Machinists who clamp work on milling tables, rotary tables and fixture plates need a T-slot nut with a thread that runs right through it. It anchors the stud of a strap clamp or the bolt of a vise. It slides in from the open end of the slot, and must hold itself from turning while the stud is screwed in from above.

It fits the commercial 3/8 in T-slot. The throat is 9.53 mm wide and is the only accurately finished part. The lips are at least 4 mm thick, with their edges deburred by 0.1 mm. The headspace below is rough, at least 16.7 mm wide and 7.1 mm high. The stud is 5/16-18 UNC with a proof load of 20 kN, and the clamp's nut is tightened to 15 N m.

Nuts are clamped and released several times a day, indoors, among chips and coolant. The maker will sell 20,000 a year. It is a general machine shop with sawing, turning, milling, grinding, press work and welding. Outside suppliers offer bar, castings, forgings, sintered parts, heat treatment and surface finishes.

| Target | Limit |
| --- | --- |
| Thread | 5/16-18 UNC-2B, ASME B1.1, complete from top to underside |
| Thread strength | above the stud's proof load |
| Safety on yield at full torque | at least 1.5 |
| Average pressure on the table's lips | at most 100 MPa |
| Stud axis off the slot's centreline | at most 0.5 mm |
| Turning in the slot | at most 2 degrees either way from straight |
| Length along the slot | at most 25 mm |
| Top when clamped | below the table's face |

## Design

**What the stud does to the nut**

The torque on the clamp's nut sets the load. With a nut factor of 0.2, 15 N m on a 7.94 mm thread gives 15,000 / (0.2 × 7.94), or about 9.4 kN of pull. The table's lips hold the nut down, so each side takes 4.7 kN. The stud also tries to turn the nut, and the slot must stop it.

The slot sets the outline. The body must pass through a headspace 16.7 mm wide and 7.1 mm high. Anything that rises between the lips must fit the 9.53 mm throat and end within 4 mm of the lips' undersides.

**A tee or a plain plate**

The simplest nut is a flat plate lying wholly in the headspace. At 6.8 mm high it leaves only 0.3 mm for chips. Countersinks at both ends take about 0.8 mm each, leaving 5.2 mm of full thread. Taking seven-tenths of the thread's cylinder as sheared metal, that is π × 7.94 × 5.2 × 0.7 = 91 mm². At 216 MPa shear strength for mild steel it strips at 19.6 kN, just short of the stud's proof load. A stronger steel would cure that, but not the lack of room for chips. The plate would also locate on the headspace's rough walls, which can't be relied on to centre the stud.

An inverted tee solves both problems. Its tongue rises into the throat, the one accurate part of the slot, and adds thread above the shoulders. The full thread is now 7.9 mm long, or 5.6 turns. The same sum gives 138 mm², which is about 30 kN in mild steel and, at 780 MPa shear strength, about 108 kN in the hardened steel chosen below.

**Heights, set by the lips**

The nut is 9.53 mm high overall and its base is 6.1 mm high, so the tongue stands 3.43 mm above the shoulders. Clamped under 4 mm lips, its top is 0.58 mm below the table's face. At this overall height, a base lower than 5.5 mm would let the tongue stand proud. A base near 7.1 mm would jam on the first chip. The chosen base leaves 1 mm of free lift.

**Tongue width and play**

The tongue is 9.2 mm wide, which leaves 0.33 mm of total play. The nut slides freely past fine dirt, yet meets the throat's walls after less than a degree of turning either way from straight: 0.33 / 22.2 rad is 0.85 degrees. If the tongue took the whole 15 N m, its corners would press on the walls with about 15,000 / 22, or 680 N. The tongue is solid for 7 mm at each end beyond the hole, where this force lands.

The tongue can't be much narrower, because the thread leaves only (9.2 − 7.94) / 2 = 0.63 mm of wall on each side. The hole and both flanks are therefore cut from one zero.

**Length and the pressure on the table**

The base is 15.9 mm wide. Allowing for the rounded edges and the grooves at the tongue's foot, described next, each shoulder bears over a strip 2.25 mm wide. A nut about 21.1 mm long would just reach the 100 MPa limit, and the brief allows 25 mm. I choose 22.2 mm. The two strips then give 99 mm², and 9,400 / 99 is 95 MPa at the drawn sizes.

**Root fillets: a tug between stress and seating**

The wings bend where they meet the tongue, so the inside corners need a radius. The lips' edges sit in those same corners. With the nut centred, R0.5 would hold the deburred lips about 0.1 mm off the shoulders. R0.2 would let them seat, but only near the centre. With the nut hard against one wall, that side's fillet would meet the lip's edge up to 0.1 mm before the shoulder did, and 4,700 N on at most 0.2 × 22 mm is over 1,000 MPa.

The R0.2 is therefore sunk below the shoulder, in a groove 0.2 mm deep and 0.5 mm wide. The groove's outer edge is rounded too, so the bearing strip starts 0.58 mm from the flank. With the nut hard over, the flat of the farther lip starts 0.33 + 0.1 = 0.43 mm from its flank, still above the groove. Both strips thus keep their full width wherever the nut lies in the throat.

Leaving out the peak at the root, the stresses are modest:

- **Wing at the root:** 4,700 N × 1.71 mm over a section modulus of 129 mm³ gives 62 MPa.
- **Body across the hole:** with the whole pull taken at the centreline, 4,700 N × 6.31 mm over 213 mm³ gives 139 MPa.
- **Thread:** 9,400 / 138 gives 68 MPa in shear.

**Steel, hardening and finish**

Mild steel S235 yields at 235 MPa, enough for these average stresses, and it machines and taps easily. Left soft, its shoulders and thread would wear under daily clamping. A thin carbonitrided case would stop the wear and yield at about 900 MPa. But the peak in a plain R0.2 fillet beside the hole is estimated at 660 MPa, which leaves a factor of only about 1.35. The groove raises the wing's bending stress from 53 to 62 MPa, and in step with it the peak becomes 660 × 62 / 53, or about 770 MPa. A factor of 1.5 then asks for a yield of about 1,160 MPa.

The nut is therefore of 42CrMo4 alloy steel. The bar is dearer and slower to tap than mild steel, so it is bought soft-annealed and the finished nut is quenched in oil and tempered, right through, to 42 to 45 HRC. It then yields at about 1,200 MPa, and its shoulders and thread resist wear. Black oxide and oil follow. They slow rust indoors, but coolant washes the oil off, so the nut has to be wiped and re-oiled. The oxide is so thin that the thread needs no allowance, and the oil also lubricates the stud.

**Milling from flat bar**

A year's nuts need about 445 m of bar, not counting the saw cuts. A drawn tee section would save the milling of the steps, but it is a small order for a special section, and every piece would still have to be drilled, countersunk and tapped. Sintering would form the tee directly, but porous metal makes a more brittle thread. A forging needs draft, just where the flanks and shoulders must be true.

Bright flat bar of 5/8 × 3/8 in already has the finished width and height. It comes as sawn blanks 7/8 in long, and the ends stay as sawn because they fit nothing. Nearly three-quarters of each blank remains in the nut, which weighs about 20 g.

The first set-up, tongue up, mills both steps, drills through, countersinks the top and rounds four long edges. Both shoulders are cut at one tool height so that they bear together. The second, still tongue up but on a horizontal arbor, sinks both grooves with a pair of thin form cutters. The third rounds the two lower edges, countersinks the underside and taps through. The long edges are R0.5, to clear dirt and radii in the slot's corners and to spare the hand. Tumbling then takes the burr off the sawn ends and leaves about R0.1.

The countersinks are 8.1 mm across, just over the thread's major diameter, so the first turn starts below the face. There is no room for more: only 0.05 mm of flat remains between the top countersink and the rounded edge.

**Putting it to use**

There are no bought parts and nothing to assemble at the factory. At the machine, the slot is brushed out and the nut slid in, tongue up. The stud is screwed in until its tip is about level with the underside. The work, step block and strap follow, and the clamp's nut is tightened last.

**Check against the brief**

| Target | Verdict |
| --- | --- |
| 5/16-18 UNC-2B, complete through | Met in the design; each batch to be tested with go and no-go plugs |
| Thread above 20 kN | Met by calculation, about 108 kN; a pull test must confirm it, since the tongue's walls are thin beside the thread |
| Factor of 1.5 on yield | Missed until the peak in the groove is worked out. Body 8.6 and thread 10, but the groove's root beside the hole has only a rough estimate, 1,200 / 770 or 1.56 |
| Lip pressure up to 100 MPa | Missed at the tolerance limits. It is 95 MPa as drawn, with the nut centred or hard against either wall, but edges at R0.7, which ISO 2768-m allows, give 9,400 / (2 × 2.05 × 22) = 104 MPa. The nut needs more length, within the 25 mm, and closer limits on its edges. The pull at 15 N m must be measured too, since a nut factor under 0.19 would also pass 100 MPa |
| Stud within 0.5 mm of centre | Met: 0.165 half play + 0.05 width tolerance + 0.15 hole position = 0.37 mm |
| Turning up to 2 degrees either way | Met, about 1 degree either way with the narrowest tongue |
| Length up to 25 mm | Met, 22.2 mm |
| Top below the table | Met, by 0.58 mm nominally, and by about 0.17 mm with both heights at their ±0.2 mm limits |

The grooves are the main trade-off. They let the shoulders seat, but they take bearing width and weaken the wings' roots. The 770 MPa follows the bending alone, and a groove crowds the stress more than a plain fillet of the same radius. The steel allows 1,200 / 1.5 = 800 MPa, so only 4% is in hand for that. The peak beside the hole has to be worked out for the grooved shape. If it passes 800 MPa, the nut needs a larger root radius, more length or a still stronger steel. Clamping several times a day also swings that peak up from zero; the grooves' fatigue life isn't shown, and has to be worked out from it. Load tests must then confirm the margin.

Because the thread is complete, nothing stops the stud. Driven onto the slot's floor, it jacks the nut up and can break the lips. The user has to watch the stud's depth. The clamp therefore needs a stud with a stop that keeps its tip clear of the floor, with enough full thread engaged for 20 kN. A vise's bolt needs a length that does the same. The model below has no such stud or bolt, and the nut can't be released until that is settled, the lips' pressure is brought within its limit, and the peak in the groove and its fatigue life are known.

design.py (build123d, millimetres) builds the pieces and their assembly, and ends with product, the parts list, where each made piece names the folder of its shop programs. Its other words: bodies: what moves as one, the first standing still; order: each copy with the way it comes from, and how far; stands: false if it is held, hung or bolted down; mounted: what a wall, door or bench holds; part_of: the larger machine; yearly: how many are made in a year; spec: the ratings, loads, sizes and flows of such a product; tolerances: datums, sizes and fits that matter, by piece.

FILE: design.py
from build123d import *


LENGTH = 7 / 8 * IN
BASE_W = 5 / 8 * IN
HEIGHT = 3 / 8 * IN
BASE_H = 6.1  # up to the shoulders, which bear on the lips of the slot
TONGUE_W = 9.2  # slides, 0.3 under size, in the 9.53 throat of a 3/8 in T-slot
ROOT_R = 0.2  # sunk in a groove, so the lips seat even with the nut against one wall
GROOVE_W = 0.5
GROOVE_D = 0.2
EDGE_R = 0.5  # the six long edges
END_R = 0.1  # tumbled edges of the sawn ends
SHOULDER_X = (BASE_W + TONGUE_W) / 4  # middle of a shoulder, datum A
FLANK_Z = (BASE_H + HEIGHT) / 2  # middle of the tongue's flank, datum B

THREAD_D = 5 / 16 * IN  # 5/16-18 UNC-2B to ASME B1.1, right hand
PITCH = IN / 18
SINK_D = 8.1
SINK_ANGLE = 90

MATERIAL = "alloy steel 42CrMo4"  # hardened right through, 42 to 45 HRC, after tapping
STUD_PULL = 9400  # newtons, from 15 N m on the clamp's nut


def make_t_nut():
    with BuildPart() as nut:
        # Base and tongue
        with BuildSketch(Plane.XZ) as tee:
            Rectangle(BASE_W, BASE_H, align=(Align.CENTER, Align.MIN))
            # A shallow trough, which the tongue fills but for a groove on each side
            rim = TONGUE_W / 2 + GROOVE_W
            floor = rim - GROOVE_D
            trough = [(-floor, BASE_H - GROOVE_D), (floor, BASE_H - GROOVE_D), (rim, BASE_H), (-rim, BASE_H)]
            Polygon(*trough, align=None, mode=Mode.SUBTRACT)
            Rectangle(TONGUE_W, HEIGHT, align=(Align.CENTER, Align.MIN))
            underside, _, shoulders, top = tee.vertices().group_by(Axis.Y)
            left, *_, right = shoulders.sort_by(Axis.X)
            fillet([*underside, left, right, *top], EDGE_R)
            roots = tee.vertices().sort_by_distance((0, BASE_H))[:6]  # three corners to a groove
            fillet(roots, ROOT_R)
        extrude(amount=LENGTH / 2, both=True)
        fillet(nut.faces().filter_by(Axis.Y).edges(), END_R)

        # The stud's thread, complete from face to face
        with Locations(Plane.XY.offset(HEIGHT)):
            CounterSinkHole(THREAD_D / 2, SINK_D / 2, counter_sink_angle=SINK_ANGLE)

        # The same countersink in the underside
        with Locations(-Plane.XY):
            CounterSinkHole(THREAD_D / 2, SINK_D / 2, counter_sink_angle=SINK_ANGLE)
    return nut.part


if __name__ == "__main__":
    assembly = Compound(children=[
        Location((0, 0, 0)) * make_t_nut(),  # T-nut-1
    ])

product = {
    "name": "Tapped-through T-slot nut, 5/16-18 for a 3/8 in slot",
    "yearly": 20000,
    "part_of": "milling machine table clamp",
    "pieces": {
        "T-nut": {
            "folder": "t_nut",
            "material": MATERIAL,
            "finish": "blackened steel",
            "threads": [{"male": False, "d": THREAD_D, "pitch": PITCH, "from": [0, 0, HEIGHT], "to": [0, 0, 0]}],
        },
    },
    "bodies": {"nut": ["T-nut-1"]},
    "order": [{"put": ["T-nut-1"]}],
    "stands": False,
    "mounted": ["T-nut-1"],  # slides loose in the table's slot until the stud pulls it against the lips
    "tolerances": {
        "T-nut": {
            "general": "ISO 2768-mK",
            "datums": [[SHOULDER_X, 0, BASE_H], [TONGUE_W / 2, 0, FLANK_Z], [0, -LENGTH / 2, BASE_H]],
            "features": [
                {"at": [-SHOULDER_X, 0, BASE_H], "place": 0.025},  # both shoulders bear at once
                {"at": [-TONGUE_W / 2, 0, FLANK_Z], "place": 0.05},
                {"at": [0, 0, HEIGHT / 2], "position": 0.3},
            ],
        },
    },
    "spec": {
        "size": [BASE_W, LENGTH, HEIGHT],
        "grams": 20,
        "mates": [["T-nut-1", "5/16-18"], ["T-nut-1", "T-nut 3/8 in"]],
        "loads": [{"on": "T-nut-1", "newtons": STUD_PULL, "way": [0, 0, 1], "at": [0, 0, HEIGHT / 2]}],
    },
}
